**Kick-off memo: hand-cranked vertical sausage stuffer**

Small butchers and farm shops make batches too small for a powered filler. They need a bench stuffer that one person can fill, crank and wash. We will make 3,000 a year and sell it as a mid-price trade tool.

**Work**
- At least 4 litres of meat a filling, packed from above with the machine on its bench. Nobody should have to lift a full container.
- Firm, cold meat needs 1.5 bar. The hand force at that pressure is 70 N at most.
- An empty machine must be back at its filling position within 8 turns of the handle, and the plunger must stay up when the hand lets go.
- Air trapped over the meat must escape and not end up in the sausage.
- Casings go on a spout of 32 mm outside diameter, with a clear way of at least 25 mm for coarse meat. Spouts of 16, 22 and 38 mm will follow on the same fixing.
- People will push the handle with 150 N against an end stop or a blocked spout. Nothing may bend or break.
- It will see about twenty fillings every working day.

**Hygiene**
- Everything that touches meat comes off with household tools, is washed by hand in hot water and detergent, and is fit for food contact.

**Room and mass**
- A 700 mm deep bench with a wall behind it, 500 mm of width with the handle fitted, and 1.2 m of headroom in use.
- It is stored on a shelf with 750 mm of clear height.
- One person carries it: 13 kg at most, empty.

**Making**
- We are a sheet-metal and machining shop for catering equipment. Tooling must stay modest for this volume, and assembly is bench work with hand tools and a small press.

---

**What the brief turns into**

A 140 mm bore has 15,394 mm² of area, so 1.5 bar puts 0.15 × 15,394 = 2.3 kN on the plunger. That is the working load. The misuse load is 150 N on the handle, worked through the gears in decision 3.

**1. Bore and depth: 140 × 323 mm**

This holds 4.97 litres. A 110 mm bore needs less force, but 4 litres would be 421 mm deep. That is 98 mm more, and the stored height would grow from 672 to 770 mm, over the shelf's 750. With the same gears, a 160 mm bore raises the hand force by (160/140)², from about 56 to 73 N, over the limit.

**2. Two speeds, by moving the crank**

The crank radius is 185 mm. With about 62 % efficiency, 70 N gives 70 × 2π × 0.185 × 0.62 = 50 J a turn. Against 2.3 kN that moves the plunger 22 mm, so the 346.5 mm stroke takes 16 turns. Any single ratio, rack or screw, therefore misses the 8 turns.

I use a rack with two shafts, and the crank fits either one. A shift lever would need a sliding gear and a selector, while a second fluted shaft end needs neither.
- The fast shaft has a 10-tooth, module 2.5 pinion on the rack: 78.5 mm a turn, 4.4 turns for the stroke.
- The slow shaft drives it through 11 and 49 teeth of module 1.5: 17.6 mm a turn. The hand force is 2,309 × 17.6 / (2π × 185) = 35 N without friction, and about 56 N greased.

The slow shaft lies in line with the rack and ends 2 mm short of it, which keeps the gearbox narrow.

**3. Drive parts sized for 150 N**

On the slow shaft, 150 N gives 27.8 N·m, then 124 N·m on the fast shaft and 9.9 kN on the rack.
- Shafts and rack are 420 stainless, 600 MPa yield under hardened teeth. The fast shaft sees about 270 MPa in bending beside its pinion.
- The gear's 6 × 6 × 28 key bears on 22 × 2.5 mm: 12.4 kN / 55 mm² = 225 MPa.
- The rack is 21.8 mm in diameter. Two acetal bushes guide it over 132 mm at every point of the stroke and take the force that parts the teeth.
- The shafts run in phosphor bronze.

**4. The raised plunger holds itself**

A spring on the fast shaft, compressed 10 mm at about 19 N/mm, presses washers on the far bush with some 190 N. The nut tightens against a shoulder, so the fitter has nothing to adjust.

**5. The canister hangs from the sides**

If it stood on the base, 2.3 kN would bend the sheet between bolt rows 214 mm apart. As a flat 1.5 mm sheet 322 mm wide it would see about 1,000 MPa, and a plate of about 4 mm would add 2 kg. Instead, the lower brackets rest on two M12 mounts in the sides. The sides carry the force up to the gear housing in tension, and the base only stands.

Solid sides would bring the machine to 13.4 kg, so each has a 90 × 185 mm opening between its mounts. Together the openings save 0.52 kg. They leave four legs of 71 mm² each. At the 9.9 kN of decision 3 these see 9,900 / (4 × 71) = 35 MPa, and about 40 MPa more in bending because the mounts pull beside the legs' middle. 304 yields at about 210 MPa.

**6. Filling by tilting**

A lift-off canister would mean lifting about 8 kg when full. Here the lower mounts are also a hinge. The canister tilts back 60° on to two studs, which brings its mouth out behind the sides. Hooked catches hold it upright, and once the plunger is in the bore it cannot tilt. The raised plunger stands 25.5 mm above the rim. The front of the rim swings up about 10 mm on the way, so it clears.

**7. Sealing and air**

A silicone lip with 1.2 mm of radial interference wipes the bore. A spring holds a small valve 2 mm open. Air leaves past its stem until the meat pushes it shut. On the way up it opens again and breaks the vacuum.

**8. Outlet**

A bought 2 inch elbow leads to an M64 × 2 mouth. A three-lobed nut clamps the funnel's rim against the turned face, without a gasket. All spout sizes can share that 61 mm rim. The narrowest place is the 32 mm funnel's 30 mm bore.

**How each family is made at 3,000 a year**

| Pieces | Process | What it asks of the shape |
|---|---|---|
| Sides, bottom plate, braces, foot plates, brackets | laser, bent where needed, 304 | one inside radius, reliefs where bends meet |
| Cover | punched and bent, 1 mm | drawn collars, to give its screws thread |
| Base, canister floor, funnel cone | laser blank, pressed | rounded edges; the floor's rim is bored out afterwards |
| Canister shell | rolled, seam welded, rim flared | weld ground flush inside |
| Housing, plunger, crank, ring nut | A356 cast in metal dies, machined | 2° draft, 1.5 mm stock on most machined faces |
| Shafts, gear | turned, hobbed, hardened, ground | run-out for the hob |
| Rack | sawn, milled, toothed, hardened, ground | plain lower end |
| Bushes, mouth, valve cap, rack cap, tilt studs, axle | turned | lead-in chamfers |
| Funnel tube | sawn, ends turned | chamfered tip |
| Springs | coiled | closed ends |
| Seal, feet, grip | compression moulded | parting off the sealing band |

Bought: elbow, screws, nuts, washers, key, stud and wing screw, all standard sizes.

**Order of assembly**

1. Weld braces and foot plates into the base; push in the feet.
2. Fit tilt studs and mounts to the sides. Weld up canister and funnel.
3. Press the rack bushes and inner bush into the housing. Lay in the gear, insert the slow shaft, press in the outer bushes and feed in the rack.
4. Push the fast shaft through the gear from the left and tighten the set screw. Add the inner washer, far bush, outer washer, drag spring, nut washer and lock nut.
5. Fit cover, rack cap and bottom plate.
6. Screw on the plunger with its seal and valve, and slide the canister over it.
7. Bolt the sides to base and housing. The canister on the lowered plunger centres the rack while the bolts are tightened. Screw the sides to the cover.
8. Fit funnel, ring nut and crank, and run a full stroke.

**Check against the brief**

| Target | Verdict |
|---|---|
| 4 litres, no lifting when full | no lifting: met, it tilts 60°. 4 litres: not shown. Upright it holds 4.97, but only 15,394 × (323 − 70 × tan 60°) = 3.1 litres lie below the tilted rim's lower edge, so the meat must stay heaped above that; if it slides out, the studs must stop the tilt sooner. Packing is to be tested, since the tilted mouth faces the wall |
| 70 N at 1.5 bar | to be tested; 35 N without friction, about 56 N expected |
| Back up in 8 turns | met: 4.4 |
| Plunger stays up | to be tested, with the crank on |
| Air escapes | to be tested; the valve opens 2 mm |
| 32 mm spout, 25 mm way | met: 30 mm |
| Other spouts | fixing ready; spouts not yet designed |
| 150 N on the handle | **missed** with a blocked spout: the shell would yield locally where it meets the floor, and the floor at the elbow's weld (120 × 6.4 / 1.5 = 512 MPa). Before release the floor must be thickened, and its rim made thicker and taller to take the place of the shell's foot, so that both hold 9.9 kN / 15,394 mm² = 6.4 bar; how much is to be worked out. On the end stops to be tested: about 550 MPa is expected at the rack pinion's tooth roots |
| Twenty fillings a day | wear to be tested |
| Comes off for washing | met, with a coin and a screwdriver |
| Food contact | to be tested, the bare aluminium above all, also in hot water and detergent |
| 700 mm bench | met: about 610 mm including the tilt |
| 500 mm width | met: 432 mm |
| 1.2 m headroom, 750 mm shelf | met: 1,019 mm, and 672 mm stored with plunger and crank down |
| 13 kg | **missed**: about 12.9 kg as drawn, to be weighed, but the canister floor needs at least 3 × √(512 / 210) = 4.7 mm, which alone adds nearly 0.2 kg. Before release what the canister, crank, base sheet, sides' feet and clamping points add beyond the 0.1 kg left, and a margin for the estimate, must come out; where is to be worked out. The sides' legs hold 9.9 kN, but the sheet round the lower mounts must still be checked at it, since the brackets press 3 mm beside its middle |
| Mid price | not costed; needs a costing before release, tooling included |
| Modest tooling, bench assembly | not shown: dies for four castings, press tools for base, floor and cone, and moulds for seal, feet and grip are to be priced, and the force to press in the bushes worked out |

The changes that this text still requires before release are not in the model yet: the crank arm, the canister's floor and rim, the sides' feet and the base sheet are too weak in it, and it lacks the clamping points.

Weak spots I accept for now, except the crank, the canister floor and the tipping:
- The crank's root sees about 77 MPa at 150 N. The casting bears about 59 MPa for many loads, so such pushes must stay occasional until the arm's root has half as much section modulus again (77 / 1.5 = 51 MPa), as it must before release. That takes a root 21 × √1.5 = 25.7 mm wide, hardly less than the 26 mm socket, so the socket and its fillet must be worked out with it. Both stresses are estimates, so the thicker crank is to be tested with repeated pushes.
- At working pressure the canister floor may reach 120 MPa at the elbow's weld.
- About 0.4 litre of meat stays in elbow, mouth and funnel.
- The machine can tip. 56 N at the top of the crank's circle, 756 mm up, is 42 N·m. The full machine's weight holds only about 23 N·m, so it must be steadied, and the base has no clamping point. Before release it needs points that hold 150 N on the fast shaft's crank, 797 mm up, or 120 N·m, and the base's sheet and the sides' bent feet must be worked out for that.

design.py (build123d, millimetres) builds the pieces and their assembly, and ends with product, the parts list, where each made piece names the folder of its shop programs. Its other words: bodies: what moves as one, the first standing still; joins: how the copies of a body hold; joints: a tree, each at 0 in the pose drawn; after: joints that move first; holds_by: the pair that keeps a setting, or hand, or load; stops: copies that meet at the end of a range; couples: gears, screws, belts and cables; followers: pushed along until they touch; springs: their two ends; order: each copy with the way it comes from, and how far; show: about six seconds of the product at work; carries: the load of its use; yearly: how many are made in a year; spec: the ratings, loads, sizes and flows of such a product; turn: leaves its place by turning. Part 1 of 2:

FILE: design.py
"""Two-speed vertical sausage stuffer, 5 litres."""
from collections import namedtuple
from math import acos, atan2, cos, degrees, pi, radians, sin, sqrt, tan

from build123d import *


UP = (Align.CENTER, Align.CENTER, Align.MIN)
DOWN = (Align.CENTER, Align.CENTER, Align.MAX)
CAST_DRAFT, CAST_R = 2, 1.5
STOCK = 1.5  # left on cast faces that are machined

# Base
BASE_W, BASE_D, BASE_T, BASE_R = 326, 322, 1.5, 5
BASE_TOP, SKIRT_Z, BEVEL_W, BEVEL_H = 38, 6, 22, 18
BRACE_L, BRACE_W, BRACE_H = 260, 40, 14
GUSSET_LEG, GUSSET_CLIP, GUSSET_Z = 84, 8, 8
FOOT_INSET, FOOT_D, FOOT_STEM, FOOT_BARB, FOOT_WALL = 30, 28, 10, 12, 2.5

# Sides
PLATE_T = 2  # sides, braces, foot plates and brackets; each inside bend radius is one thickness
HALF_SPAN, SIDE_W, SIDE_H, FLANGE, FLANGE_R = 84, 130, 630, 19, 15
TAB_L, TAB_R, RELIEF_H = 41, 6, 5
TAB_W = SIDE_W - 6 * PLATE_T
TOP = BASE_TOP + SIDE_H
FOOT_BOLT_X, FOOT_BOLT_Y, BOLT_D, BOLT_HOLE = 107, 48, 10, 11
ROWS, SCREW_Y, SCREW_D, SCREW_HOLE = (549, 649), 52, 5, 5.5
PIVOT_Z, CATCH_Z, MOUNT_HOLE, MOUNT_HEAD = 179, 452, 12.5, 18
WINDOW_Z, WINDOW_W, WINDOW_R = (230, 415), 90, 10  # saves weight; the tilting canister's brackets pass clear of it

# Cover
COVER_T, COVER_H, RACK_HOLE = 1, 134, 33
COVER_FLANGE, COVER_LIP, COVER_NOTCH, TAP_COLLAR = 20, 9, 2.5, 1.1
COVER_Z = TOP - COVER_H
PLATE_SCREW_X, PLATE_SCREW_Y, PLATE_SCREW, PLATE_HOLE = 70, 59.5, 3, 3.4

# Gearing, packed with food-grade grease: module, teeth, profile shift, outside diameter
RACK_PINION = (2.5, 10, 0.4, 31)
SLOW_PINION = (1.5, 11, 0.4, 20.6)
MAIN_GEAR = (1.5, 49, -0.4, 74.8)
BACKLASH = 0.12
RACK_D, RACK_FLAT, RACK_ROUND, RACK_PLAIN, RACK_PLAIN_TOP = 21.8, 7, 45, 60, 35  # ground from 22 bar
RACK_CAP_D, RACK_CAP_T, CAP_SCREW, CAP_SCREW_L, CAP_HOLE = 30, 5.5, 8, 16, 8.4
CAP_SINK = 2.24 * CAP_SCREW  # head of ISO 10642
RACK_M = RACK_PINION[0]
RATIO = MAIN_GEAR[1] / SLOW_PINION[1]
FEED = pi * RACK_M * RACK_PINION[1]  # mm a turn of the fast shaft
CENTRES = MAIN_GEAR[0] * (MAIN_GEAR[1] + SLOW_PINION[1]) / 2
FAST_Y, FAST_Z = RACK_FLAT + RACK_M * (RACK_PINION[1] / 2 + RACK_PINION[2] - 1), 612
SLOW_Z = FAST_Z - sqrt(CENTRES**2 - FAST_Y**2)

# Bushes; each is pressed in up to its collar
Bush = namedtuple("Bush", "bore seat length collar thick press")
SHAFT_BUSH = Bush(16, 22, 18, 24, PLATE_T, 0.05)  # its collar closes the hole in the side
FAR_BUSH = Bush(18, 32, 20, 35, 3, 0.05)  # the rack's pinion passes through its seat
INNER_BUSH = Bush(12, 18, 16, 21, 2, 0.05)  # passes freely through the outer seat
RACK_BUSH = Bush(22.1, 25, 20, 36, 2, 0.1)  # the bore closes by 0.1 when pressed in
PLAY, END_PLAY, COLLAR_PLAY, LEAD_IN = 0.07, 0.3, 0.4, 0.5

# Gearbox; pairs are from and to along z
FAR_X, INNER_X, OUTER_X = -35, 29, HALF_SPAN - SHAFT_BUSH.length
LOW_BAR, TOP_BAR, BAR_W, WEB_T, WEB_GAP = (538, 559), (651, 664), 22, 5, 32
BOSS_WALL, BOSS_Z, PAD_L, BOLT_DEPTH = 6, (536.5, 664.5), 26, 18
GEAR_X, GEAR_W, HUB_D, HUB_L, HUB_R, GEAR_SEAT = 33, 16, 34, 15, 1.5, 20
KEY_W, KEY_L, KEY_DEPTH, KEYWAY, SET_SCREW = 6, 28, 3.5, 2.8, 6  # DIN 6885 A
KEY_X = GEAR_X + (GEAR_W + HUB_L) / 2
PINION_X, SHOULDER_R = 12, 1
NECK_D, NECK_R, THRUST_D, THRUST_L = 13.8, 1.5, 19, 2  # the slow shaft's run-out for the hob, and its thrust collar
FLUTES, FLUTE_W, FLUTE_ROOT, FLUTE_R, FLUTE_X, SHAFT_END, CENTRE_DEPTH = 6, 3.5, 12.4, 12.5, 94, 121, 3  # the crank goes on either shaft
THRUST_T, DRAG_WIRE, DRAG_D, DRAG_L, DRAG_FREE, DRAG_THREAD = 3, 3, 27, 23, 33, 10
DRAG_X = FAR_X - FAR_BUSH.thick - THRUST_T - DRAG_L
SHAFT_TAIL = DRAG_X - 16

# Canister
BORE, WALL, CAN_Z, CAN_H = 140, 1.5, 151, 326
RIM_W, RIM_R, FLOOR_H, FLOOR_R = 7, 6, 9, 7
FLOOR_T, FLOOR_COVE, FLOOR_GAP = 3, 5, 2
SHELL_H = CAN_H - FLOOR_H
CAN_R = BORE / 2 + WALL
ELBOW_D, ELBOW_T, ELBOW_R, ELBOW_Y = 60.3, 1.65, 50.8, -24  # ASME B16.9 short-radius elbow, 2 inch, schedule 5S
OUTLET_D = ELBOW_D - 2 * ELBOW_T
MOUTH_THREAD, MOUTH_PITCH, MOUTH_L, MOUTH_NECK = 64, 2, 24, 8  # ISO 261 M64 x 2
OUTLET_Z, MOUTH_Y = CAN_Z - ELBOW_R, ELBOW_Y - ELBOW_R
BRACKET_W, BRACKET_X, SLOT_W = 40, HALF_SPAN - 1, MOUNT_HEAD + 0.5
HOOK, HOOK_SLOPE, CATCH_PLAY = 1, 20, 0.3
LOWER_SPAN, UPPER_SPAN = (-13, 46), (-28, 18)  # about the mount
BRACKET_LEG = BRACKET_X - sqrt(CAN_R**2 - (BRACKET_W / 2 - PLATE_T) ** 2)
TILT, STOP_D, STOP_L, STOP_REACH = 60, 12, 10, 40  # two studs carry the canister while it is filled

# Outlet
FUNNEL_D, FUNNEL_T, FUNNEL_L = 32, 1, 185
CONE_D, CONE_L, CONE_RIM = 48, 12, 61
FUNNEL_TIP = MOUTH_Y - MOUTH_L - CONE_L - FUNNEL_L
NUT_D, NUT_L, NUT_FRONT, NUT_BORE, NUT_RELIEF = 74, 24, 6, 51, 4
RECESS_D, RECESS_H = CONE_RIM + 0.4, FUNNEL_T - 0.2  # centres the funnel in the nut
LOBES, LOBE_REACH, LOBE_R, LOBE_BLEND = 3, 48, 6, 6

# Plunger
PLUNGER_D, PLUNGER_H, FACE_T, RIM_T, LIP = 138.6, 22, 6, 8, 6
RIBS, RIB_T, PLUNGER_HUB, HUB_H = 6, 4, 30, 32
STUD_D, STUD_L, STUD_OUT, TAP_LEAD = 12, 35, 15, 6  # both holes are tapped on past the stud
GROOVE_D, GROOVE_Z, GROOVE_W = 131, 8, 8
SEAL_H, SEAL_SQUEEZE, SEAL_BAND, SEAL_LIP = 7, 1.2, 3, 1.2
VALVE_Y, VALVE_BOSS, VALVE_HOLE, VALVE_POCKET, VALVE_SEAT, VENT = -40, 22, 9, 13, 12, 3
CAP_D, CAP_T, CAP_RECESS, STEM_D, VALVE_LIFT, END_SCREW, END_DEPTH = 19, 3, 23, 8, 2, 5, 11
COIN_W, COIN_DEPTH = 2.5, 1.5
VALVE_WIRE, VALVE_SPRING_D, VALVE_FREE = 0.7, 11.5, 16
VALVE_Z = CAP_T - VALVE_LIFT  # the back of the open cap, from the plunger's face
STEM_L, VALVE_L = PLUNGER_H - VALVE_Z, VALVE_SEAT - VALVE_Z
PLUNGER_Z = CAN_Z + FLOOR_T + FLOOR_GAP
RACK_Z = PLUNGER_Z + HUB_H
RACK_L = BOSS_Z[1] + RACK_BUSH.thick - RACK_Z
STROKE = BOSS_Z[0] - RACK_BUSH.thick - RACK_Z
GAP_PITCH = pi * RACK_M
FIRST_GAP = RACK_PLAIN + (FAST_Z - RACK_Z - RACK_PLAIN) % GAP_PITCH
GAPS = int((RACK_L - RACK_PLAIN_TOP - FIRST_GAP) / GAP_PITCH) + 1

# Crank; x from the socket's mouth
CRANK_X, CRANK_R, SOCKET_D, SOCKET_L = 100, 185, 26, 31
SOCKET_DEPTH, SOCKET_DRILL, SOCKET_PLAY, ENTRY_D, CHIP_L = 21, 13, 0.2, 18, 6
ARM_W, ROOT_X, KNEE, EYE_X, EYE_L, EYE_D = 15, (3, 19), (53, -47), 66, 12, 20
ROOT_W, ROOT_R = 21, 3  # the arm's width at the socket's axis, and the fillet round its root
WING_X, WING_D, WING_BOSS, WING_BOSS_H = 16, 5, 12, 14.5
AXLE_D, AXLE_THREAD, LOCK_NUT_H = 10, 24, 8.4
GRIP_L, GRIP_D, GRIP_END, GRIP_FLANGE, FLANGE_L = 82, 18, 21, 27, 9
GRIP_BORE, GRIP_POCKET, POCKET_L, GRIP_PLAY = 10.3, 17, 6, 0.3
AXLE_L = EYE_L + LOCK_NUT_H + GRIP_L - POCKET_L + 2 * GRIP_PLAY


def polar(r, angle):
    return r * cos(radians(angle)), r * sin(radians(angle))


def folded(points, t, radius=None):
    """Section of a sheet: points follow the outside of its bends, with the metal on their left."""
    with BuildSketch() as section:
        with BuildLine():
            FilletPolyline(*points, radius=radius or 2 * t)
            offset(amount=t, side=Side.LEFT)
        make_face()
    return section.sketch


def half_tooth(gear, r):
    """Half the angle that a 20 degree involute tooth takes up at radius r."""
    m, z, shift, _ = gear
    pressure = radians(20)
    roll = acos(min(m * z / 2 * cos(pressure) / r, 1))
    return degrees((pi / 2 + 2 * shift * tan(pressure) - BACKLASH / m) / z + tan(pressure) - pressure - tan(roll) + roll)


def root_d(gear):
    m, z, shift, _ = gear
    return m * (z + 2 * shift - 2.5)


def toothed(gear):
    """Outline of a spur gear with a tooth on +x."""
    m, z, _, outside = gear
    root, tip = root_d(gear) / 2, outside / 2
    start = max(m * z / 2 * cos(radians(20)), root + 0.2 * m)
    radii = [start + (tip - start) * k / 4 for k in range(5)]
    foot = half_tooth(gear, start) + degrees(0.15 * m / root)
    with BuildLine() as tooth:
        for way in (-1, 1):
            flank = Spline(*[polar(r, way * half_tooth(gear, r)) for r in radii])
            Line(flank @ 0, polar(root, way * foot))
        CenterArc((0, 0), tip, -half_tooth(gear, tip), 2 * half_tooth(gear, tip))
        CenterArc((0, 0), root, foot, 360 / z - 2 * foot)
    return Face(Wire([edge.rotate(Axis.Z, 360 * k / z) for k in range(z) for edge in tooth.edges()]))


def turned(points):
    """A solid of revolution about z from its (radius, z) outline."""
    with BuildPart() as piece:
        with BuildSketch(Plane.XZ):
            Polygon(*points, align=None)
        revolve(axis=Axis.Z)
    return piece.part


def stepped(steps, end):
    """A shaft along z from its (start, diameter) steps, with both ends chamfered."""
    stops = [z for z, _ in steps[1:]] + [end]
    with BuildPart() as shaft:
        for (start, d), stop in zip(steps, stops):
            with Locations((0, 0, start)):
                Cylinder(d / 2, stop - start, align=UP)
        ends = shaft.edges().filter_by(GeomType.CIRCLE).sort_by(Axis.Z)
        chamfer([ends[0], ends[-1]], 1)
    return shaft.part


def cut_teeth(gear, start, end):
    """The gaps that the hob takes out between two places along z."""
    with BuildPart() as gaps:
        with BuildSketch(Plane.XY.offset(start)):
            Circle(gear[3] / 2 + 1)
            add(toothed((*gear[:3], gear[3] + 0.1)), mode=Mode.SUBTRACT)
        extrude(amount=end - start)
    return gaps.part


def sleeve(outside, bore, length):
    with BuildPart() as ring:
        Cylinder(outside / 2, length, align=UP)
        Hole(bore / 2)
    return ring.part


def pan(inset=0, below=0):
    """The base's outer shape, less inset all over, carried on below the skirt's edge."""
    slope = atan2(BEVEL_H, BEVEL_W)
    top, run = BASE_TOP - BASE_R, BEVEL_W - BASE_R + BASE_R * tan(slope / 2)
    with BuildPart() as body:
        with Locations((0, 0, top)):
            Box(BASE_W - 2 * BASE_R, BASE_D - 2 * BASE_R, 2 * BASE_TOP, align=DOWN)
        chamfer(body.edges().group_by(Axis.Z)[-1], run, run * tan(slope), reference=body.faces().sort_by(Axis.Z)[-1])
        offset(amount=BASE_R - inset, kind=Kind.ARC)
        split(bisect_by=Plane.XY.offset(SKIRT_Z - below))
    return body.part


def make_base():
    with BuildPart() as base:
        add(pan())
        add(pan(BASE_T, 1), mode=Mode.SUBTRACT)
        with Locations((0, 0, BASE_TOP)), GridLocations(2 * FOOT_BOLT_X, 2 * FOOT_BOLT_Y, 2, 2):
            Hole(BOLT_HOLE / 2)
    return base.part


def make_brace():
    half = BRACE_W / 2
    with BuildPart() as brace:
        with BuildSketch(Plane.XZ):
            add(folded([(half, -BRACE_H), (half, 0), (-half, 0), (-half, -BRACE_H)], PLATE_T))
        extrude(amount=BRACE_L / 2, both=True)
        with GridLocations(0, 2 * FOOT_BOLT_Y, 1, 2):
            Hole(BOLT_HOLE / 2)
    return brace.part


GUSSET = [(GUSSET_CLIP, 0), (GUSSET_LEG, 0), (GUSSET_LEG, GUSSET_CLIP), (GUSSET_CLIP, GUSSET_LEG), (0, GUSSET_LEG), (0, GUSSET_CLIP)]


def make_foot_plate():
    with BuildPart() as plate:
        with BuildSketch() as outline:
            Polygon(*GUSSET, align=None)
            fillet(outline.vertices(), PLATE_T)
            with Locations((FOOT_INSET, FOOT_INSET)):
                Circle(FOOT_STEM / 2, mode=Mode.SUBTRACT)
        extrude(amount=PLATE_T)
    return plate.part


def make_foot():
    """A hollow bumper; a pin in its stem pushes the barb through the foot plate."""
    pad, stem, barb, neck, roof = FOOT_D / 2, FOOT_STEM / 2, FOOT_BARB / 2, GUSSET_Z + PLATE_T, GUSSET_Z - FOOT_WALL
    hollow = [(0, neck + 3), (stem - FOOT_WALL, neck + 3), (stem - FOOT_WALL, roof), (pad - 4, roof), (pad - 3.5, 0)]
    return turned(hollow + [(pad - 1, 0), (pad, 2), (pad, GUSSET_Z), (stem, GUSSET_Z), (stem, neck), (barb, neck), (barb, neck + 1), (stem - 1, neck + 6), (0, neck + 6)])


def side_holes(shafts):
    """(y, height above the floor, diameter) of each hole in a side's web."""
    holes = [(0, z, MOUNT_HOLE) for z in (PIVOT_Z, CATCH_Z)] + [(0, z, BOLT_HOLE) for z in ROWS]
    holes += [(y, z, SCREW_HOLE) for z in ROWS for y in (-SCREW_Y, SCREW_Y)]
    return holes + [(y, z, SHAFT_BUSH.collar + COLLAR_PLAY) for y, z in ((FAST_Y, FAST_Z), (0, SLOW_Z))] * shafts


def make_side(shafts):
    half = SIDE_W / 2
    with BuildPart() as side:
        with BuildSketch():
            add(folded([(FLANGE, half), (0, half), (0, -half), (FLANGE, -half)], PLATE_T))
        extrude(amount=SIDE_H)
        fillet(side.edges().filter_by(Axis.Y).group_by(Axis.Z)[-1].group_by(Axis.X)[-1], FLANGE_R - 0.5)
        Box(4 * PLATE_T, TAB_W + 2 * PLATE_T, RELIEF_H, align=UP, mode=Mode.SUBTRACT)
        with BuildSketch(Plane.XZ):
            add(folded([(0, RELIEF_H), (0, 0), (TAB_L, 0)], PLATE_T))
        extrude(amount=TAB_W / 2, both=True)
        fillet(side.edges().filter_by(Axis.Z).group_by(Axis.X)[-1], TAB_R)
        with Locations((FOOT_BOLT_X - HALF_SPAN, 0, PLATE_T)), GridLocations(0, 2 * FOOT_BOLT_Y, 1, 2):
            Hole(BOLT_HOLE / 2, PLATE_T)
        with BuildSketch(Plane.YZ):
            for y, z, d in side_holes(shafts):
                with Locations((y, z - BASE_TOP)):
                    Circle(d / 2)
            with Locations((0, sum(WINDOW_Z) / 2 - BASE_TOP)):
                RectangleRounded(WINDOW_W, WINDOW_Z[1] - WINDOW_Z[0], WINDOW_R)
        extrude(amount=PLATE_T, mode=Mode.SUBTRACT)
    return side.part


def make_right_side():
    return make_side(shafts=True)


def make_left_side():
    return make_side(shafts=False)


def make_cover():
    """Its screws go into drawn and tapped collars."""
    half, lip, bend = SIDE_W / 2, SIDE_W / 2 - COVER_LIP, 2 * COVER_T
    taps = [Plane((way * HALF_SPAN, y, z - COVER_Z), z_dir=(-way, 0, 0)) for way in (1, -1) for z in ROWS for y in (-SCREW_Y, SCREW_Y)]
    with BuildPart() as cover:
        with BuildSketch(Plane.YZ):
            add(folded([(lip, 0), (half, 0), (half, COVER_H), (-half, COVER_H), (-half, 0), (-lip, 0)], COVER_T))
        extrude(amount=HALF_SPAN, both=True)
        with Locations((0, 0, bend)), GridLocations(2 * HALF_SPAN, SIDE_W, 2, 2):
            Box(2 * COVER_NOTCH, 2 * bend, COVER_H, align=UP, mode=Mode.SUBTRACT)
        with BuildSketch(Plane.XY.offset(5 * COVER_T)):
            add(folded([(HALF_SPAN, half - COVER_FLANGE), (HALF_SPAN, half), (HALF_SPAN - 2 * bend, half)], COVER_T))
            mirror(about=Plane.XZ)
            mirror(about=Plane.YZ)
        extrude(amount=COVER_H - 8 * COVER_T)
        with Locations((0, 0, COVER_H)):
            Hole(RACK_HOLE / 2, COVER_T)
        for d, places in ((SCREW_D, taps), (PLATE_SCREW, GridLocations(2 * PLATE_SCREW_X, 2 * PLATE_SCREW_Y, 2, 2))):
            with Locations(*places):
                Cylinder((d + COVER_T) / 2, COVER_T + TAP_COLLAR, align=UP)
                Cylinder(d / 2, COVER_T + TAP_COLLAR, align=UP, mode=Mode.SUBTRACT)
    return cover.part


def make_bottom_plate():
    with BuildPart() as plate:
        with BuildSketch():
            RectangleRounded(2 * HALF_SPAN - 1, SIDE_W - 1, 2)
            Circle(RACK_HOLE / 2, mode=Mode.SUBTRACT)
            with GridLocations(2 * PLATE_SCREW_X, 2 * PLATE_SCREW_Y, 2, 2):
                Circle(PLATE_HOLE / 2, mode=Mode.SUBTRACT)
        extrude(amount=COVER_T)
    return plate.part


def drafted(outline, half):
    """An outline in x and z, drawn out to both sides of the parting at y = 0 with draft."""
    with BuildPart() as block:
        with BuildSketch(Plane.XZ):
            add(outline)
        extrude(amount=half, taper=CAST_DRAFT, both=True)
    return block.part


def span(x0, x1, z0, z1):
    return Face(Wire.make_polygon([(x0, z0), (x1, z0), (x1, z1), (x0, z1)]))

def housing_casting():
    """A ladder frame: two bars carry the rack's bosses, two walls and a lug carry the shafts."""
    end, far, guide = HALF_SPAN + STOCK, (FAR_X - STOCK, FAR_X + FAR_BUSH.length), RACK_BUSH.collar
    bosses = [(far[0] - 1, far[1], FAST_Y, FAST_Z, FAR_BUSH), (OUTER_X, end + 1, FAST_Y, FAST_Z, SHAFT_BUSH),
              (INNER_X - INNER_BUSH.length, INNER_X + STOCK, 0, SLOW_Z, INNER_BUSH), (OUTER_X, end, 0, SLOW_Z, SHAFT_BUSH)]
    with BuildSketch() as ladder:
        add(span(-end, end, LOW_BAR[0], TOP_BAR[1]))
        add(span(-end, OUTER_X + 0.5, LOW_BAR[1], TOP_BAR[0]), mode=Mode.SUBTRACT)
        add(span(far[0] + 0.5, far[1] - 0.5, LOW_BAR[1], TOP_BAR[0]))
        for x in (-end, end - PAD_L):
            add(span(x, x + PAD_L, ROWS[1] - BAR_W / 2, TOP_BAR[0]))
        fillet([v for v in ladder.vertices() if abs(v.X) < end - 1], 3)
    with BuildPart() as casting:
        add(drafted(ladder.sketch, BAR_W / 2))
        for heights in ((LOW_BAR[0] + 2, FAST_Z - WEB_GAP / 2), (FAST_Z + WEB_GAP / 2, TOP_BAR[1] - 2)):
            add(drafted(span(-end + 2, FAR_X + 2, *heights), WEB_T / 2))
        web = [face for face in casting.faces().filter_by(Plane.XZ) if abs(abs(face.center().Y) - WEB_T / 2) < 0.01]
        roots = [edge for face in web for edge in face.edges() if edge.center().X > 1 - HALF_SPAN and abs(edge.center().Z - FAST_Z) > WEB_GAP / 2 + 1]
        fillet(roots, CAST_R)
        for x0, x1, y, z, bush in bosses:
            r = bush.seat / 2 + BOSS_WALL
            with BuildPart():
                with BuildSketch(Plane.YZ.offset(x0)):
                    with Locations((y, z)):
                        Circle(r)
                    if y:
                        Polygon((0, z - r - 5), (y + 3, z - r + 0.5), (y + 3, z + r - 0.5), (0, z + r + 5), align=None)
                extrude(amount=x1 - x0)
                add(drafted(span(x0 + 0.2, x1 - 0.2, z - 2 * r, z + 2 * r), y + r + 1), mode=Mode.INTERSECT)
        for z0, z1 in ((BOSS_Z[0] - STOCK, LOW_BAR[1] - 1), (TOP_BAR[0] - 8, BOSS_Z[1] + STOCK)):
            with BuildPart():
                add(drafted(span(-guide, guide, z0, z1), guide / 1.5))
                with Locations((0, 0, z0)):
                    Cylinder(guide / 2, z1 - z0, align=UP, mode=Mode.INTERSECT)
    return casting.part


def make_housing():
    with BuildPart() as housing:
        add(housing_casting())
        with Locations((0, 0, BOSS_Z[0])):
            Box(2 * HALF_SPAN, SIDE_W, BOSS_Z[1] - BOSS_Z[0], align=UP, mode=Mode.INTERSECT)
        with Locations((0, 0, BOSS_Z[1])):
            Hole(RACK_BUSH.seat / 2, BOSS_Z[1] - BOSS_Z[0])
        with Locations(Plane.YZ.offset(HALF_SPAN)), Locations((FAST_Y, FAST_Z), (0, SLOW_Z)):
            Hole(SHAFT_BUSH.seat / 2, PAD_L)
        for place, bush in ((on_fast(FAR_X, -1), FAR_BUSH), (along_x(INNER_X, 0, SLOW_Z), INNER_BUSH)):
            with Locations(place):
                Hole(bush.seat / 2, bush.length)
                Cylinder((bush.collar + LEAD_IN) / 2, 2 * STOCK, align=UP, mode=Mode.SUBTRACT)
        for way in (1, -1):
            with Locations(*[along_x(way * HALF_SPAN, 0, z, way) for z in ROWS]):
                Hole(BOLT_D / 2, BOLT_DEPTH)
    return housing.part


def collared(bush):
    """A bush below z = 0, and its collar above."""
    seat, bore, collar, end = (bush.seat + bush.press) / 2, bush.bore / 2, bush.collar / 2, -bush.length
    return turned([(bore, end), (seat - LEAD_IN, end), (seat, end + 2 * LEAD_IN), (seat, 0), (collar, 0), (collar, bush.thick), (bore, bush.thick)])


def make_shaft_bush():
    return collared(SHAFT_BUSH)


def make_far_bush():
    return collared(FAR_BUSH)


def make_inner_bush():
    return collared(INNER_BUSH)

def make_rack_bush():
    """Its collar is shut in between the housing and the cover, or the bottom plate."""
    return collared(RACK_BUSH)


OUTER_END = (OUTER_X - END_PLAY, SHAFT_BUSH.bore - PLAY)
FAST_STEPS = [(SHAFT_TAIL, DRAG_THREAD), (DRAG_X, FAR_BUSH.bore - PLAY), (FAR_X + FAR_BUSH.length + THRUST_T, RACK_PINION[3]), (PINION_X, GEAR_SEAT - 0.03), OUTER_END]
SLOW_STEPS = [(INNER_X - INNER_BUSH.length, INNER_BUSH.bore - PLAY), (INNER_X + INNER_BUSH.thick + END_PLAY, NECK_D), (GEAR_X - 0.5, SLOW_PINION[3]),
              (GEAR_X + GEAR_W + 0.5, NECK_D), (OUTER_END[0] - THRUST_L, THRUST_D), OUTER_END]


def fluted(steps):
    """A gear shaft's blank, with its centre hole and the flutes for the crank, which run out with the cutter's radius."""
    with BuildPart() as shaft:
        add(stepped(steps, SHAFT_END))
        with BuildSketch(Plane.YZ), Locations((FLUTE_ROOT / 2 + FLUTE_R, SHAFT_END)):
            SlotCenterToCenter(2 * (SHAFT_END - FLUTE_X), 2 * FLUTE_R, rotation=90)
        flute = extrude(amount=FLUTE_W / 2, both=True, mode=Mode.PRIVATE)
        with PolarLocations(0, FLUTES):
            add(flute, mode=Mode.SUBTRACT)
        with Locations((0, 0, SHAFT_END)):
            Cone(0, CENTRE_DEPTH * tan(radians(30)), CENTRE_DEPTH, align=DOWN, mode=Mode.SUBTRACT)
    return shaft.part


def make_fast_shaft():
    with BuildPart() as shaft:
        add(fluted(FAST_STEPS))
        fillet(shaft.edges().filter_by(GeomType.CIRCLE).sort_by_distance((0, 0, PINION_X))[0], SHOULDER_R)
        add(cut_teeth(RACK_PINION, FAST_STEPS[2][0], PINION_X + SHOULDER_R), mode=Mode.SUBTRACT)
        with BuildSketch(Plane.YZ.offset(KEY_DEPTH - GEAR_SEAT / 2)), Locations((0, KEY_X)):
            SlotOverall(KEY_L, KEY_W, rotation=90)
        extrude(amount=-KEY_W, mode=Mode.SUBTRACT)
    return shaft.part


def make_slow_shaft():
    """A shoulder and a collar locate it between its bushes."""
    with BuildPart() as shaft:
        add(fluted(SLOW_STEPS))
        fillet([edge for edge in shaft.edges().filter_by(GeomType.CIRCLE) if abs(2 * edge.radius - NECK_D) < 0.01 and edge.center().Z > GEAR_X], NECK_R)
        add(cut_teeth(SLOW_PINION, SLOW_STEPS[2][0], SLOW_STEPS[3][0] + NECK_R), mode=Mode.SUBTRACT)
    return shaft.part


def make_main_gear():
    """The key drives it, and a set screw keeps its place."""
    with BuildPart() as gear:
        extrude(toothed(MAIN_GEAR), GEAR_W, dir=(0, 0, 1))
        Cylinder(HUB_D / 2, HUB_L, align=DOWN)
        fillet(gear.edges().sort_by_distance((0, 0, 0))[0], HUB_R)
        Hole(GEAR_SEAT / 2)
        Box(GEAR_SEAT / 2 + KEYWAY, KEY_W, 2 * GEAR_W, align=(Align.MIN, Align.CENTER, Align.CENTER), mode=Mode.SUBTRACT)
        with Locations(Plane.XZ), Locations((0, -HUB_L / 2)):
            Cylinder(SET_SCREW / 2, HUB_D, align=UP, mode=Mode.SUBTRACT)
    return gear.part


def make_drag_spring():
    """Presses the thrust washers onto their bush, so that the raised plunger stays up; its nut is tightened against a shoulder."""
    return sleeve(DRAG_D, DRAG_D - 2 * DRAG_WIRE, DRAG_L)


def make_rack():
    depth = 2.25 * RACK_M
    mouth = (GAP_PITCH / 2 + BACKLASH) / 2 + RACK_M * tan(radians(20))
    floor = mouth - depth * tan(radians(20))
    with BuildPart() as rack:
        Cylinder(RACK_D / 2, RACK_L, align=UP)
        with Locations((0, RACK_FLAT, RACK_ROUND)):
            Box(RACK_D, RACK_D, RACK_L, align=(Align.CENTER, Align.MIN, Align.MIN), mode=Mode.SUBTRACT)
        with BuildSketch(Plane.YZ), Locations(*[(RACK_FLAT, FIRST_GAP + k * GAP_PITCH) for k in range(GAPS)]):
            Polygon((0, -mouth), (0, mouth), (-depth, floor), (-depth, -floor), align=None)
        extrude(amount=RACK_D / 2, both=True, mode=Mode.SUBTRACT)
        Cylinder(STUD_D / 2, STUD_L - STUD_OUT + TAP_LEAD, align=UP, mode=Mode.SUBTRACT)
        with Locations((0, 0, RACK_L)):
            Hole(CAP_SCREW / 2, CAP_SCREW_L - 2)
    return rack.part


def make_rack_cap():
    """Ends the stroke above the canister's floor, and keeps the rack from dropping out."""
    with BuildPart() as cap:
        Cylinder(RACK_CAP_D / 2, RACK_CAP_T, align=UP)
        chamfer(cap.edges().sort_by(Axis.Z)[-1], 1)
        with Locations((0, 0, RACK_CAP_T)):
            CounterSinkHole(CAP_HOLE / 2, CAP_SINK / 2, counter_sink_angle=90)
    return cap.part


def plunger_casting():
    """A ribbed dish, parted at its face, with stock on face, rim and hub."""
    with BuildPart() as bays:
        with BuildSketch(Plane.XY.offset(PLUNGER_H)) as mouths:
            Circle(PLUNGER_D / 2 - RIM_T)
            Circle(PLUNGER_HUB / 2 + 0.5, mode=Mode.SUBTRACT)
            with PolarLocations(PLUNGER_D / 4, RIBS):
                Rectangle(PLUNGER_D / 2, RIB_T, mode=Mode.SUBTRACT)
            fillet(mouths.vertices(), 2 * CAST_R)
        extrude(amount=FACE_T - PLUNGER_H, taper=CAST_DRAFT)
        with Locations((0, VALVE_Y, FACE_T - 1)):
            Cone(VALVE_BOSS / 2 + 0.6, VALVE_BOSS / 2, PLUNGER_H - FACE_T + 1, align=UP, mode=Mode.SUBTRACT)
        fillet(bays.edges().group_by(Axis.Z)[0], CAST_R)
    with BuildPart() as casting:
        with BuildSketch(Plane.XY.offset(-STOCK)):
            Circle(PLUNGER_D / 2 + STOCK + 0.5)
        extrude(amount=PLUNGER_H + STOCK, taper=CAST_DRAFT)
        add(bays.part, mode=Mode.SUBTRACT)
        with Locations((0, 0, PLUNGER_H)):
            Cone(PLUNGER_HUB / 2 + 0.3, PLUNGER_HUB / 2, HUB_H - PLUNGER_H + STOCK, align=UP)
        with BuildSketch(Plane.XZ.offset(-VALVE_Y)) as vent, Locations((0, PLUNGER_H)):
            Trapezoid(VENT + 1, VENT, 84, rotation=180, align=(Align.CENTER, Align.MIN))
            fillet(vent.vertices().group_by(Axis.Y)[0], CAST_R)
        extrude(amount=VALVE_BOSS / 2 + 1, both=True, mode=Mode.SUBTRACT)
    return casting.part


PLUNGER_RIM = [(PLUNGER_D / 2 - LIP, 0), (PLUNGER_D / 2, LIP), (PLUNGER_D / 2, GROOVE_Z), (GROOVE_D / 2, GROOVE_Z),
               (GROOVE_D / 2, GROOVE_Z + GROOVE_W), (PLUNGER_D / 2, GROOVE_Z + GROOVE_W), (PLUNGER_D / 2, HUB_H)]


def make_plunger():
    with BuildPart() as plunger:
        add(plunger_casting())
        add(turned([(0, 0), *PLUNGER_RIM, (0, HUB_H)]), mode=Mode.INTERSECT)
        with Locations((0, 0, HUB_H)):
            Hole(STUD_D / 2, STUD_OUT + TAP_LEAD)
        with Locations(Plane((0, VALVE_Y, 0), z_dir=(0, 0, -1))):
            CounterBoreHole(VALVE_HOLE / 2, VALVE_POCKET / 2, VALVE_SEAT, PLUNGER_H)
            Hole(CAP_RECESS / 2, CAP_T)
    return plunger.part


def make_seal():
    """A lip ring, drawn at its free size; the meat gets into its hollow and spreads it."""
    inside, lip = GROOVE_D / 2, BORE / 2 + SEAL_SQUEEZE
    hollow = [(inside + SEAL_LIP, 0), (inside + 2 * SEAL_LIP, SEAL_BAND - 0.5), (lip - 2 * SEAL_LIP, SEAL_BAND - 0.5), (lip - SEAL_LIP, 0)]
    return turned([(inside, 0), *hollow, (lip - SEAL_LIP / 2, 0), (lip, SEAL_LIP), (lip, SEAL_BAND), (PLUNGER_D / 2 - 0.5, SEAL_H), (inside, SEAL_H)])


def make_valve_cap():
    """Its spring holds it open to let the air out; the meat pushes it shut. A coin in its slot holds it while it is unscrewed for washing."""
    with BuildPart() as cap:
        Cylinder(CAP_D / 2, CAP_T, align=DOWN)
        chamfer(cap.edges().sort_by(Axis.Z)[0], 1)
        with Locations((0, 0, -CAP_T)):
            Box(CAP_D, COIN_W, COIN_DEPTH, align=UP, mode=Mode.SUBTRACT)
        Cylinder(STEM_D / 2, STEM_L, align=UP)
        with Locations((0, 0, STEM_L)):
            Hole(END_SCREW / 2, END_DEPTH)
    return cap.part


def make_valve_spring():
    return sleeve(VALVE_SPRING_D, VALVE_SPRING_D - 2 * VALVE_WIRE, VALVE_L)


def spun(points, t, radius):
    """A round piece of sheet from its section, as for folded()."""
    with BuildPart() as piece:
        with BuildSketch(Plane.XZ):
            add(folded(points, t, radius))
        revolve(axis=Axis.Z)
    return piece.part


def make_shell():
    """Its own wall is flared into the rim, which leads the seal into the bore."""
    return spun([(BORE / 2 + RIM_W, SHELL_H), (BORE / 2, SHELL_H), (BORE / 2, 0)], WALL, RIM_R)


def make_floor():
    """Its rim is bored out flush with the shell."""
    with BuildPart() as floor:
        Cylinder(CAN_R, FLOOR_H, align=UP)
        fillet(floor.edges().sort_by(Axis.Z)[0], FLOOR_R)
        with BuildPart(mode=Mode.SUBTRACT) as hollow, Locations((0, 0, FLOOR_T)):
            Cylinder(BORE / 2, FLOOR_H, align=UP)
            fillet(hollow.edges().sort_by(Axis.Z)[0], FLOOR_COVE)
        with Locations((0, ELBOW_Y, FLOOR_T)):
            Hole(OUTLET_D / 2)
    return floor.part


MOUTH_OUTLINE = [(MOUTH_THREAD / 2 - 1.2, MOUTH_L), (MOUTH_THREAD / 2, MOUTH_L - 1.2), (MOUTH_THREAD / 2, MOUTH_NECK), (ELBOW_D / 2, MOUTH_NECK), (ELBOW_D / 2, 0)]


def make_mouth():
    return turned([(OUTLET_D / 2, 0), (OUTLET_D / 2, MOUTH_L), *MOUTH_OUTLINE])


def lower_slot():
    """Opens downward; its crown rests on the mount and carries the pressing force."""
    with BuildSketch() as slot:
        with Locations((0, (MOUNT_HEAD - SLOT_W - SLOT_W) / 2)):
            SlotCenterToCenter(SLOT_W, SLOT_W, rotation=90)
    return slot.sketch


def upper_slot():
    """Opens forward; a short ramp lifts the canister until the hook drops behind the mount, and a gentle one lets it out."""
    r, far, crown = MOUNT_HEAD / 2, 2 * BRACKET_W, MOUNT_HEAD / 2 + CATCH_PLAY
    y, z = polar(SLOT_W / 2, 90 + HOOK_SLOPE)
    z += crown - SLOT_W / 2
    peak = y - (z - r + HOOK) / tan(radians(HOOK_SLOPE))
    with BuildSketch() as slot:
        with Locations((0, r - (SLOT_W + HOOK - CATCH_PLAY) / 2)):
            SlotCenterToCenter(HOOK + CATCH_PLAY, SLOT_W, rotation=90)
        Polygon((y, z), (peak, r - HOOK), (peak - 3 * HOOK, r + HOOK), (-far, r + HOOK), (-far, -r - 4), (-r - 6, -r - 4), (0, r - SLOT_W - HOOK), align=None)
    return slot.sketch


def make_bracket(heights, slot):
    half = BRACKET_W / 2
    with BuildPart() as bracket:
        with BuildSketch(Plane.XY.offset(heights[0])):
            add(folded([(-BRACKET_LEG, -half), (0, -half), (0, half), (-BRACKET_LEG, half)], PLATE_T))
        extrude(amount=heights[1] - heights[0])
        with BuildSketch(Plane.YZ):
            add(slot)
        extrude(amount=-BRACKET_W, mode=Mode.SUBTRACT)
    return bracket.part


def make_lower_bracket():
    return make_bracket(LOWER_SPAN, lower_slot())


def make_right_catch():
    return make_bracket(UPPER_SPAN, upper_slot())


def make_left_catch():
    return mirror(make_right_catch(), Plane.YZ)


def make_tilt_stop():
    with BuildPart() as stop:
        Cylinder(STOP_D / 2, STOP_L, align=UP)
        chamfer(stop.edges().sort_by(Axis.Z)[-1], 1)
    return stop.part


CONE_LINE = [(CONE_RIM / 2, 0), (CONE_D / 2 - FUNNEL_T, 0), (FUNNEL_D / 2 - FUNNEL_T, CONE_L)]


def make_funnel_cone():
    with BuildPart() as cone:
        add(spun(CONE_LINE[::-1], FUNNEL_T, 3 * FUNNEL_T))
        split(bisect_by=Plane.XY.offset(CONE_L), keep=Keep.BOTTOM)
    return cone.part


def make_funnel_tube():
    with BuildPart() as tube:
        add(sleeve(FUNNEL_D, FUNNEL_D - 2 * FUNNEL_T, FUNNEL_L))
        chamfer(tube.edges().group_by(Axis.Z)[-1].sort_by(SortBy.RADIUS)[-1], LEAD_IN)
    return tube.part


def lobe(reach, r):
    """A wedge of 60 degrees with a round tip."""
    with BuildSketch() as wedge:
        with Locations((reach + r, 0)):
            RegularPolygon(NUT_D / 4, 3, align=(Align.MAX, Align.CENTER))
        fillet(wedge.vertices().sort_by(Axis.X)[-1], r)
    return wedge.sketch


def nut_casting():
    """Parted at the front face; each lobe runs back into the body as a ramp."""
    length, lean = NUT_L, tan(radians(CAST_DRAFT))
    with BuildPart() as casting:
        Cone(NUT_D / 2 - 0.3, NUT_D / 2 - 0.3 - length * lean, length, align=UP)
        with BuildSketch() as front:
            Circle(NUT_D / 2)
            with PolarLocations(0, LOBES):
                add(lobe(LOBE_REACH, LOBE_R))
            fillet([v for v in front.vertices() if abs(Vector(v).length - NUT_D / 2) < 0.01], LOBE_BLEND)
        extrude(amount=NUT_FRONT, taper=CAST_DRAFT)
        for z, reach, r in ((NUT_FRONT, LOBE_REACH - 0.5, LOBE_R - 0.5), (NUT_L - 2, NUT_D / 2 - 2, LOBE_R / 2)):
            with BuildSketch(Plane.XY.offset(z)):
                add(lobe(reach, r))
        ramp = loft(ruled=True, mode=Mode.PRIVATE)
        with PolarLocations(0, LOBES):
            add(ramp)
        front_core, back_core = NUT_BORE / 2 - 1.5, MOUTH_THREAD / 2 - 2.5
        add(turned([(0, 0), (front_core, 0), (front_core + 0.4, NUT_FRONT), (back_core - 1, NUT_FRONT + 5), (back_core, length), (0, length)]), mode=Mode.SUBTRACT)
    return casting.part


def make_ring_nut():
    with BuildPart() as nut:
        add(nut_casting())
        with Locations((0, 0, NUT_L)):
            CounterBoreHole(NUT_BORE / 2, RECESS_D / 2, NUT_L - NUT_FRONT)
            Hole(MOUTH_THREAD / 2, NUT_L - NUT_FRONT - RECESS_H)
        with Locations((0, 0, NUT_FRONT + RECESS_H)):
            Cylinder(MOUTH_THREAD / 2 + 0.2, NUT_RELIEF, align=UP, mode=Mode.SUBTRACT)
    return nut.part


def socket_outline():
    """A hexagon round the shaft, with a key for a flute in each corner."""
    half, flat = (FLUTE_W - SOCKET_PLAY) / 2, (OUTER_END[1] + SOCKET_PLAY) / 2
    corner = (flat - half * sin(pi / FLUTES)) / cos(pi / FLUTES)
    key = [Vector(corner, -half), Vector(FLUTE_ROOT / 2, -half), Vector(FLUTE_ROOT / 2, half), Vector(corner, half)]
    return [tuple(point.rotate(Axis.Z, 360 * (k + 0.5) / FLUTES))[:2] for k in range(FLUTES) for point in key]

def crank_casting():
    """Parted in the plane of the arm, which widens from its knee to a fillet round its root."""
    with BuildSketch() as arm:
        Polygon((ROOT_X[0], -5), (KNEE[0] - 4, KNEE[1]), (EYE_X + 1, -CRANK_R), (EYE_X + EYE_L - 1, -CRANK_R), (KNEE[0] + 12, KNEE[1] + 2), (ROOT_X[1], -5), align=None)
        fillet(arm.vertices().group_by(Axis.Y)[1:3][0] + arm.vertices().group_by(Axis.Y)[2], 50)
    with BuildPart() as casting:
        with BuildSketch(Plane.YZ) as width:
            Polygon((0, 0), (0, -CRANK_R), (ARM_W / 2, -CRANK_R), (ARM_W / 2, 1.5 * KNEE[1]), (ROOT_W / 2, 0), align=None)
            fillet(width.vertices().group_by(Axis.Y)[1], CRANK_R)
            mirror(about=Plane.YZ)
        extrude(amount=EYE_X + EYE_L)
        add(drafted(arm.sketch, ROOT_W / 2), mode=Mode.INTERSECT)
        fillet([edge for edge in casting.edges() if abs(edge.center().Y) > ARM_W / 2 - 0.1 and abs((edge % 0.5).Z) > 0.5], 2)
        with Locations(Plane.YZ):
            Cylinder(SOCKET_D / 2, SOCKET_L - 0.5, align=UP)
        fillet(casting.edges(Select.NEW), ROOT_R)
        for x, length, z, d in ((-STOCK, SOCKET_L + STOCK, 0, SOCKET_D), (EYE_X, EYE_L + STOCK, -CRANK_R, EYE_D)):
            with BuildPart():
                add(drafted(span(x, x + length, z - d, z + d), d))
                with Locations(Plane.YZ.offset(x)), Locations((0, z)):
                    Cylinder(d / 2, length, align=UP, mode=Mode.INTERSECT)
        with Locations(Plane.XZ), Locations((WING_X, 0)):
            Cone(WING_BOSS / 2 + 0.6, WING_BOSS / 2, WING_BOSS_H, align=UP)
    return casting.part


def make_crank():
    """A cone leads the shaft into the socket, which ends in a room for the broach's chips."""
    with BuildPart() as crank:
        add(crank_casting())
        split(bisect_by=Plane.YZ)
        split(bisect_by=Plane.YZ.offset(EYE_X + EYE_L), keep=Keep.BOTTOM)
        with BuildSketch(Plane.YZ):
            Polygon(*socket_outline(), align=None)
        extrude(amount=SOCKET_DEPTH, mode=Mode.SUBTRACT)
        entry, pilot, end = ENTRY_D / 2, SOCKET_DRILL / 2, SOCKET_DEPTH + CHIP_L
        bore = [(0, 0), (entry, 0), (pilot, entry - pilot), (pilot, SOCKET_DEPTH), (entry, SOCKET_DEPTH), (entry, end), (0, end)]
        with Locations(Plane.YZ):
            add(turned(bore), mode=Mode.SUBTRACT)
        with Locations(Plane.XZ), Locations((WING_X, 0)):
            Cylinder(WING_D / 2, WING_BOSS_H, align=UP, mode=Mode.SUBTRACT)
        with Locations(Plane.YZ.offset(EYE_X + EYE_L)), Locations((0, -CRANK_R)):
            Hole(AXLE_D / 2, EYE_L)
    return crank.part


def make_axle():
    with BuildPart() as axle:
        add(stepped([(0, AXLE_D)], AXLE_L))
        with Locations((0, 0, AXLE_L)):
            Hole(END_SCREW / 2, END_DEPTH)
    return axle.part


def grip_moulding():
    neck = GRIP_L - FLANGE_L
    with BuildPart() as grip:
        Cone(GRIP_D / 2, GRIP_END / 2, neck, align=UP)
        with Locations((0, 0, neck)):
            Cylinder(GRIP_FLANGE / 2, FLANGE_L, align=UP)
        fillet(grip.edges().filter_by(GeomType.CIRCLE).group_by(SortBy.RADIUS)[-1], 2.9)
        with Locations((0, 0, GRIP_L)):
            Cone(GRIP_POCKET / 2 - 0.2, GRIP_POCKET / 2, POCKET_L, align=DOWN, mode=Mode.SUBTRACT)
    return grip.part


def make_grip():
    with BuildPart() as grip:
        add(grip_moulding())
        Hole(GRIP_BORE / 2)
    return grip.part


# Standard parts
WASHER_T, END_WASHER_T, WING_L, MOUNT_H = 2.5, 1.2, 8, 7.5


def hexagon(flats, height):
    with BuildPart() as prism:
        with BuildSketch():
            RegularPolygon(flats / 2, 6, major_radius=False)
        extrude(amount=height)
        edge = flats / 16
        add(turned([(0, 0), (flats / 2, 0), (flats * 0.58, edge), (flats * 0.58, height - edge), (flats / 2, height), (0, height)]), mode=Mode.INTERSECT)
    return prism.part


def make_bolt():
    with BuildPart() as bolt:
        add(hexagon(16, 6.4))
        Cylinder(BOLT_D / 2, 16, align=DOWN)
    return bolt.part


def make_nut(d, flats, height, collar=0):
    with BuildPart() as nut:
        add(hexagon(flats, height))
        if collar:
            with Locations((0, 0, height)):
                Cone(0.47 * flats, 0.4 * flats, collar, align=UP)
        Hole(d / 2)
    return nut.part


def make_dome_nut():
    with BuildPart() as nut:
        add(hexagon(18, 9.6))
        Cylinder(8.55, 15.45, align=UP)
        with Locations((0, 0, 15.45)):
            Sphere(8.55)
        Cylinder(6, 14.4, align=UP, mode=Mode.SUBTRACT)
    return nut.part


def make_mount():
    with BuildPart() as screw:
        Cylinder(MOUNT_HEAD / 2, MOUNT_H, align=UP)
        chamfer(screw.edges().sort_by(Axis.Z)[-1], 1)
        Cylinder(6, 16, align=DOWN)
        with BuildSketch(Plane.XY.offset(MOUNT_H)):
            RegularPolygon(5, 6, major_radius=False)
        extrude(amount=-5, mode=Mode.SUBTRACT)
    return screw.part


def make_pan_screw(d, length, head, height):
    with BuildPart() as screw:
        Cylinder(head / 2, height, align=UP)
        fillet(screw.edges().sort_by(Axis.Z)[-1], height / 2)
        with BuildSketch(Plane.XY.offset(height)):
            Rectangle(d, d / 5)
            Rectangle(d / 5, d)
        extrude(amount=-height / 2, mode=Mode.SUBTRACT)
        Cylinder(d / 2, length, align=DOWN)
    return screw.part

def make_set_screw():
    with BuildPart() as screw:
        Cylinder(SET_SCREW / 2, SET_SCREW, align=DOWN)
        chamfer(screw.edges().sort_by(Axis.Z)[0], 0.6)
        with BuildSketch():
            RegularPolygon(1.5, 6, major_radius=False)
        extrude(amount=-2.3, mode=Mode.SUBTRACT)
    return screw.part


def make_key():
    with BuildPart() as key:
        with BuildSketch():
            SlotOverall(KEY_L, KEY_W)
        extrude(amount=KEY_W)
    return key.part


def make_elbow():
    with BuildPart() as elbow:
        with BuildSketch(Plane.XZ), Locations((ELBOW_R, 0)):
            Circle(ELBOW_D / 2)
            Circle(OUTLET_D / 2, mode=Mode.SUBTRACT)
        revolve(axis=Axis.Z, revolution_arc=90)
    return elbow.part


def make_cap_screw():
    head = (CAP_SINK - CAP_SCREW) / 2
    with BuildPart() as screw:
        Cone(CAP_SCREW / 2, CAP_SINK / 2, head, align=DOWN)
        Cylinder(CAP_SCREW / 2, CAP_SCREW_L, align=DOWN)
        with BuildSketch():
            RegularPolygon(2.5, 6, major_radius=False)
        extrude(amount=-3.5, mode=Mode.SUBTRACT)
    return screw.part


def make_wing_screw():
    with BuildPart() as screw:
        Cylinder(WING_D / 2, WING_L, align=DOWN)
        Cone(5, 4, 6, align=UP)
        with BuildSketch(Plane.XZ) as wing:
            Polygon((3, 1), (12, 5), (12.5, 12), (6, 12), (3, 5), align=None)
            fillet(wing.vertices().filter_by_position(Axis.X, 5, 20), 3)
            mirror(about=Plane.YZ)
        extrude(amount=1, both=True)
    return screw.part


def make_stud():
    with BuildPart() as stud:
        Cylinder(STUD_D / 2, STUD_L, align=DOWN)
        chamfer(stud.edges().filter_by(GeomType.CIRCLE), 0.6)
    return stud.part


def along_x(x, y, z, way=1):
    """A piece's z along +x or -x, and its x toward the front."""
    return Plane((x, y, z), x_dir=(0, -1, 0), z_dir=(way, 0, 0)).location


def on_fast(x, way=1):
    return along_x(x, FAST_Y, FAST_Z, way)


def on_grip(x):
    return along_x(CRANK_X + EYE_X + x, FAST_Y, FAST_Z - CRANK_R)


def on_outlet(ahead, way=1):
    """On the funnel's axis, so far ahead of the elbow."""
    return Plane((0, MOUTH_Y - ahead, OUTLET_Z), x_dir=(0, 0, -1), z_dir=(0, -way, 0)).location


def copies(name, *numbers):
    return [f"{name}-{n}" for n in numbers]


def each(*names):
    return [f"{name}-1" for name in names]


def made(folder, material="stainless steel 304", finish="stainless steel", **more):
    return {"folder": folder, "material": material, "finish": finish, **more}


def bought(name, **more):
    return {"bought": name, "material": "stainless steel 304", "finish": "stainless steel", **more}


def thread(male, d, pitch, start, end):
    return [{"male": male, "d": d, "pitch": pitch, "from": [0, 0, start], "to": [0, 0, end]}]


def put(names, way=None, travel=40, **more):
    return {"put": names, **({"from": way, "travel": travel} if way else {}), **more}


RIGHT, LEFT, FRONT, BACK, ABOVE, BELOW = [1, 0, 0], [-1, 0, 0], [0, -1, 0], [0, 1, 0], [0, 0, 1], [0, 0, -1]
PRESSURE, FULL_HAND = 1.5, 150  # bar in the meat; newtons on the grip against an end stop
TURNS = 360 * STROKE / FEED
ALUMINIUM = {"material": "aluminium A356", "finish": "aluminium"}
BRONZE = {"material": "phosphor bronze", "finish": "bronze"}
HARD = {"material": "stainless steel 420"}  # shafts and rack from quenched and tempered bar, 600 MPa yield under the hard skin

product = {
    "name": "Two-speed vertical sausage stuffer, 5 litres",
    "yearly": 3000,
    "pieces": {
        "Base": made("base"),
        "Brace": made("brace"),
        "Foot plate": made("foot_plate"),
        "Foot": made("foot", "rubber NBR", "black rubber"),
        "Right side": made("right_side"),
        "Left side": made("left_side"),
        "Cover": made("cover"),
        "Bottom plate": made("bottom_plate"),
        "Housing": made("housing", **ALUMINIUM),
        "Shaft bush": made("shaft_bush", **BRONZE),
        "Far bush": made("far_bush", **BRONZE),
        "Inner bush": made("inner_bush", **BRONZE),
        "Rack bush": made("rack_bush", "acetal (POM)", "white plastic"),
        "Fast shaft": made("fast_shaft", **HARD),
        "Slow shaft": made("slow_shaft", **HARD),
        "Main gear": made("main_gear", "steel C45", "blackened steel"),
        "Drag spring": made("drag_spring", "spring steel", "blackened steel"),
        "Rack": made("rack", **HARD),
        "Rack cap": made("rack_cap", **HARD),
        "Plunger": made("plunger", **ALUMINIUM),
        "Seal": made("seal", "silicone", "white rubber"),
        "Valve cap": made("valve_cap"),
        "Valve spring": made("valve_spring"),
        "Canister shell": made("shell"),
        "Canister floor": made("floor"),
        "Mouth": made("mouth", threads=thread(True, MOUTH_THREAD, MOUTH_PITCH, MOUTH_L, MOUTH_NECK)),
        "Lower bracket": made("lower_bracket"),
        "Right catch": made("right_catch"),
        "Left catch": made("left_catch"),
        "Tilt stop": made("tilt_stop"),
        "Funnel cone": made("funnel_cone"),
        "Funnel tube": made("funnel_tube"),
        "Ring nut": made("ring_nut", **ALUMINIUM, threads=thread(False, MOUTH_THREAD, MOUTH_PITCH, NUT_L, NUT_FRONT + RECESS_H + NUT_RELIEF)),
        "Crank": made("crank", **ALUMINIUM, threads=[{"male": False, "d": AXLE_D, "pitch": 1.5, "from": [EYE_X + EYE_L, 0, -CRANK_R], "to": [EYE_X, 0, -CRANK_R]}]),
        "Grip axle": made("axle", threads=thread(True, AXLE_D, 1.5, 0, AXLE_THREAD)),
        "Grip": made("grip", "bakelite", "black plastic"),
        "Elbow": bought("welding elbow ASME B16.9, 90 degrees, short radius, 2 inch, schedule 5S, polished"),
        "Bolt": bought("ISO4017 M10x16"),
        "Nut": bought("ISO4032 M10"),
        "Mount": bought("low-head socket screw DIN 6912 M12x16", threads=thread(True, 12, 1.75, 0, -16)),
        "Washer": bought("ISO7089 M12"),
        "Dome nut": bought("DIN1587 M12"),
        "Cover screw": bought("ISO7045 M5x8"),
        "Plate screw": bought("ISO7045 M3x6"),
        "Gear key": bought("parallel key DIN 6885 A 6x6x28", material="steel C45", finish="steel"),
        "Set screw": bought("ISO4026 M6x6"),
        "Drag washer": bought("washer ISO 7092 18"),
        "Nut washer": bought("washer DIN 9021 10.5"),
        "Drag nut": bought("ISO7040 M10"),
        "Stud": bought("ROD M12x35"),
        "Cap screw": bought("ISO10642 M8x16"),
        "End screw": bought("ISO7045 M5x10"),
        "End washer": bought("washer DIN 9021 5.3"),
        "Wing screw": bought("wing screw DIN 316 M5x8", threads=thread(True, WING_D, 0.8, 0, -WING_L)),
    },
    "bodies": {  # crank, plunger, ring nut and funnel come off by hand; here they stay on
        "frame": each("Base"),
        "fast": each("Fast shaft", "Main gear", "Gear key", "Set screw", "Drag spring", "Nut washer", "Drag nut", "Crank", "Wing screw", "Grip axle") + copies("Drag washer", 1, 2) + ["Nut-5", "End screw-2", "End washer-2"],
        "slow": each("Slow shaft"),
        "grip": each("Grip"),
        "ram": each("Rack", "Rack cap", "Cap screw", "Stud", "Plunger", "Seal", "Valve spring"),
        "valve": each("Valve cap", "End screw", "End washer"),
        "canister": each("Canister shell", "Canister floor", "Elbow", "Mouth", "Right catch", "Left catch", "Funnel cone", "Funnel tube", "Ring nut") + copies("Lower bracket", 1, 2),
    },
    "joins": [
        *[[name, "Base-1", "weld"] for name in copies("Brace", 1, 2) + copies("Foot plate", 1, 2, 3, 4)],
        *[[f"Foot-{n}", f"Foot plate-{n}", "snap"] for n in (1, 2, 3, 4)],
        ["Tilt stop-1", "Right side-1", "weld"],
        ["Tilt stop-2", "Left side-1", "weld"],
        *[[name, "Housing-1", "press"] for name in each("Far bush", "Inner bush") + copies("Shaft bush", 1, 2) + copies("Rack bush", 1, 2)],
        *[[name, "Rack-1", "glue"] for name in each("Stud", "Cap screw")],  # threadlocker
        # TIG, with gas behind the seam; beads that the meat or the seal meets are ground flush and polished
        *[[name, "Canister shell-1", "weld"] for name in each("Canister floor", "Right catch", "Left catch") + copies("Lower bracket", 1, 2)],
        *[["Elbow-1", name, "weld"] for name in each("Canister floor", "Mouth")],
        ["Funnel tube-1", "Funnel cone-1", "weld"],
    ],
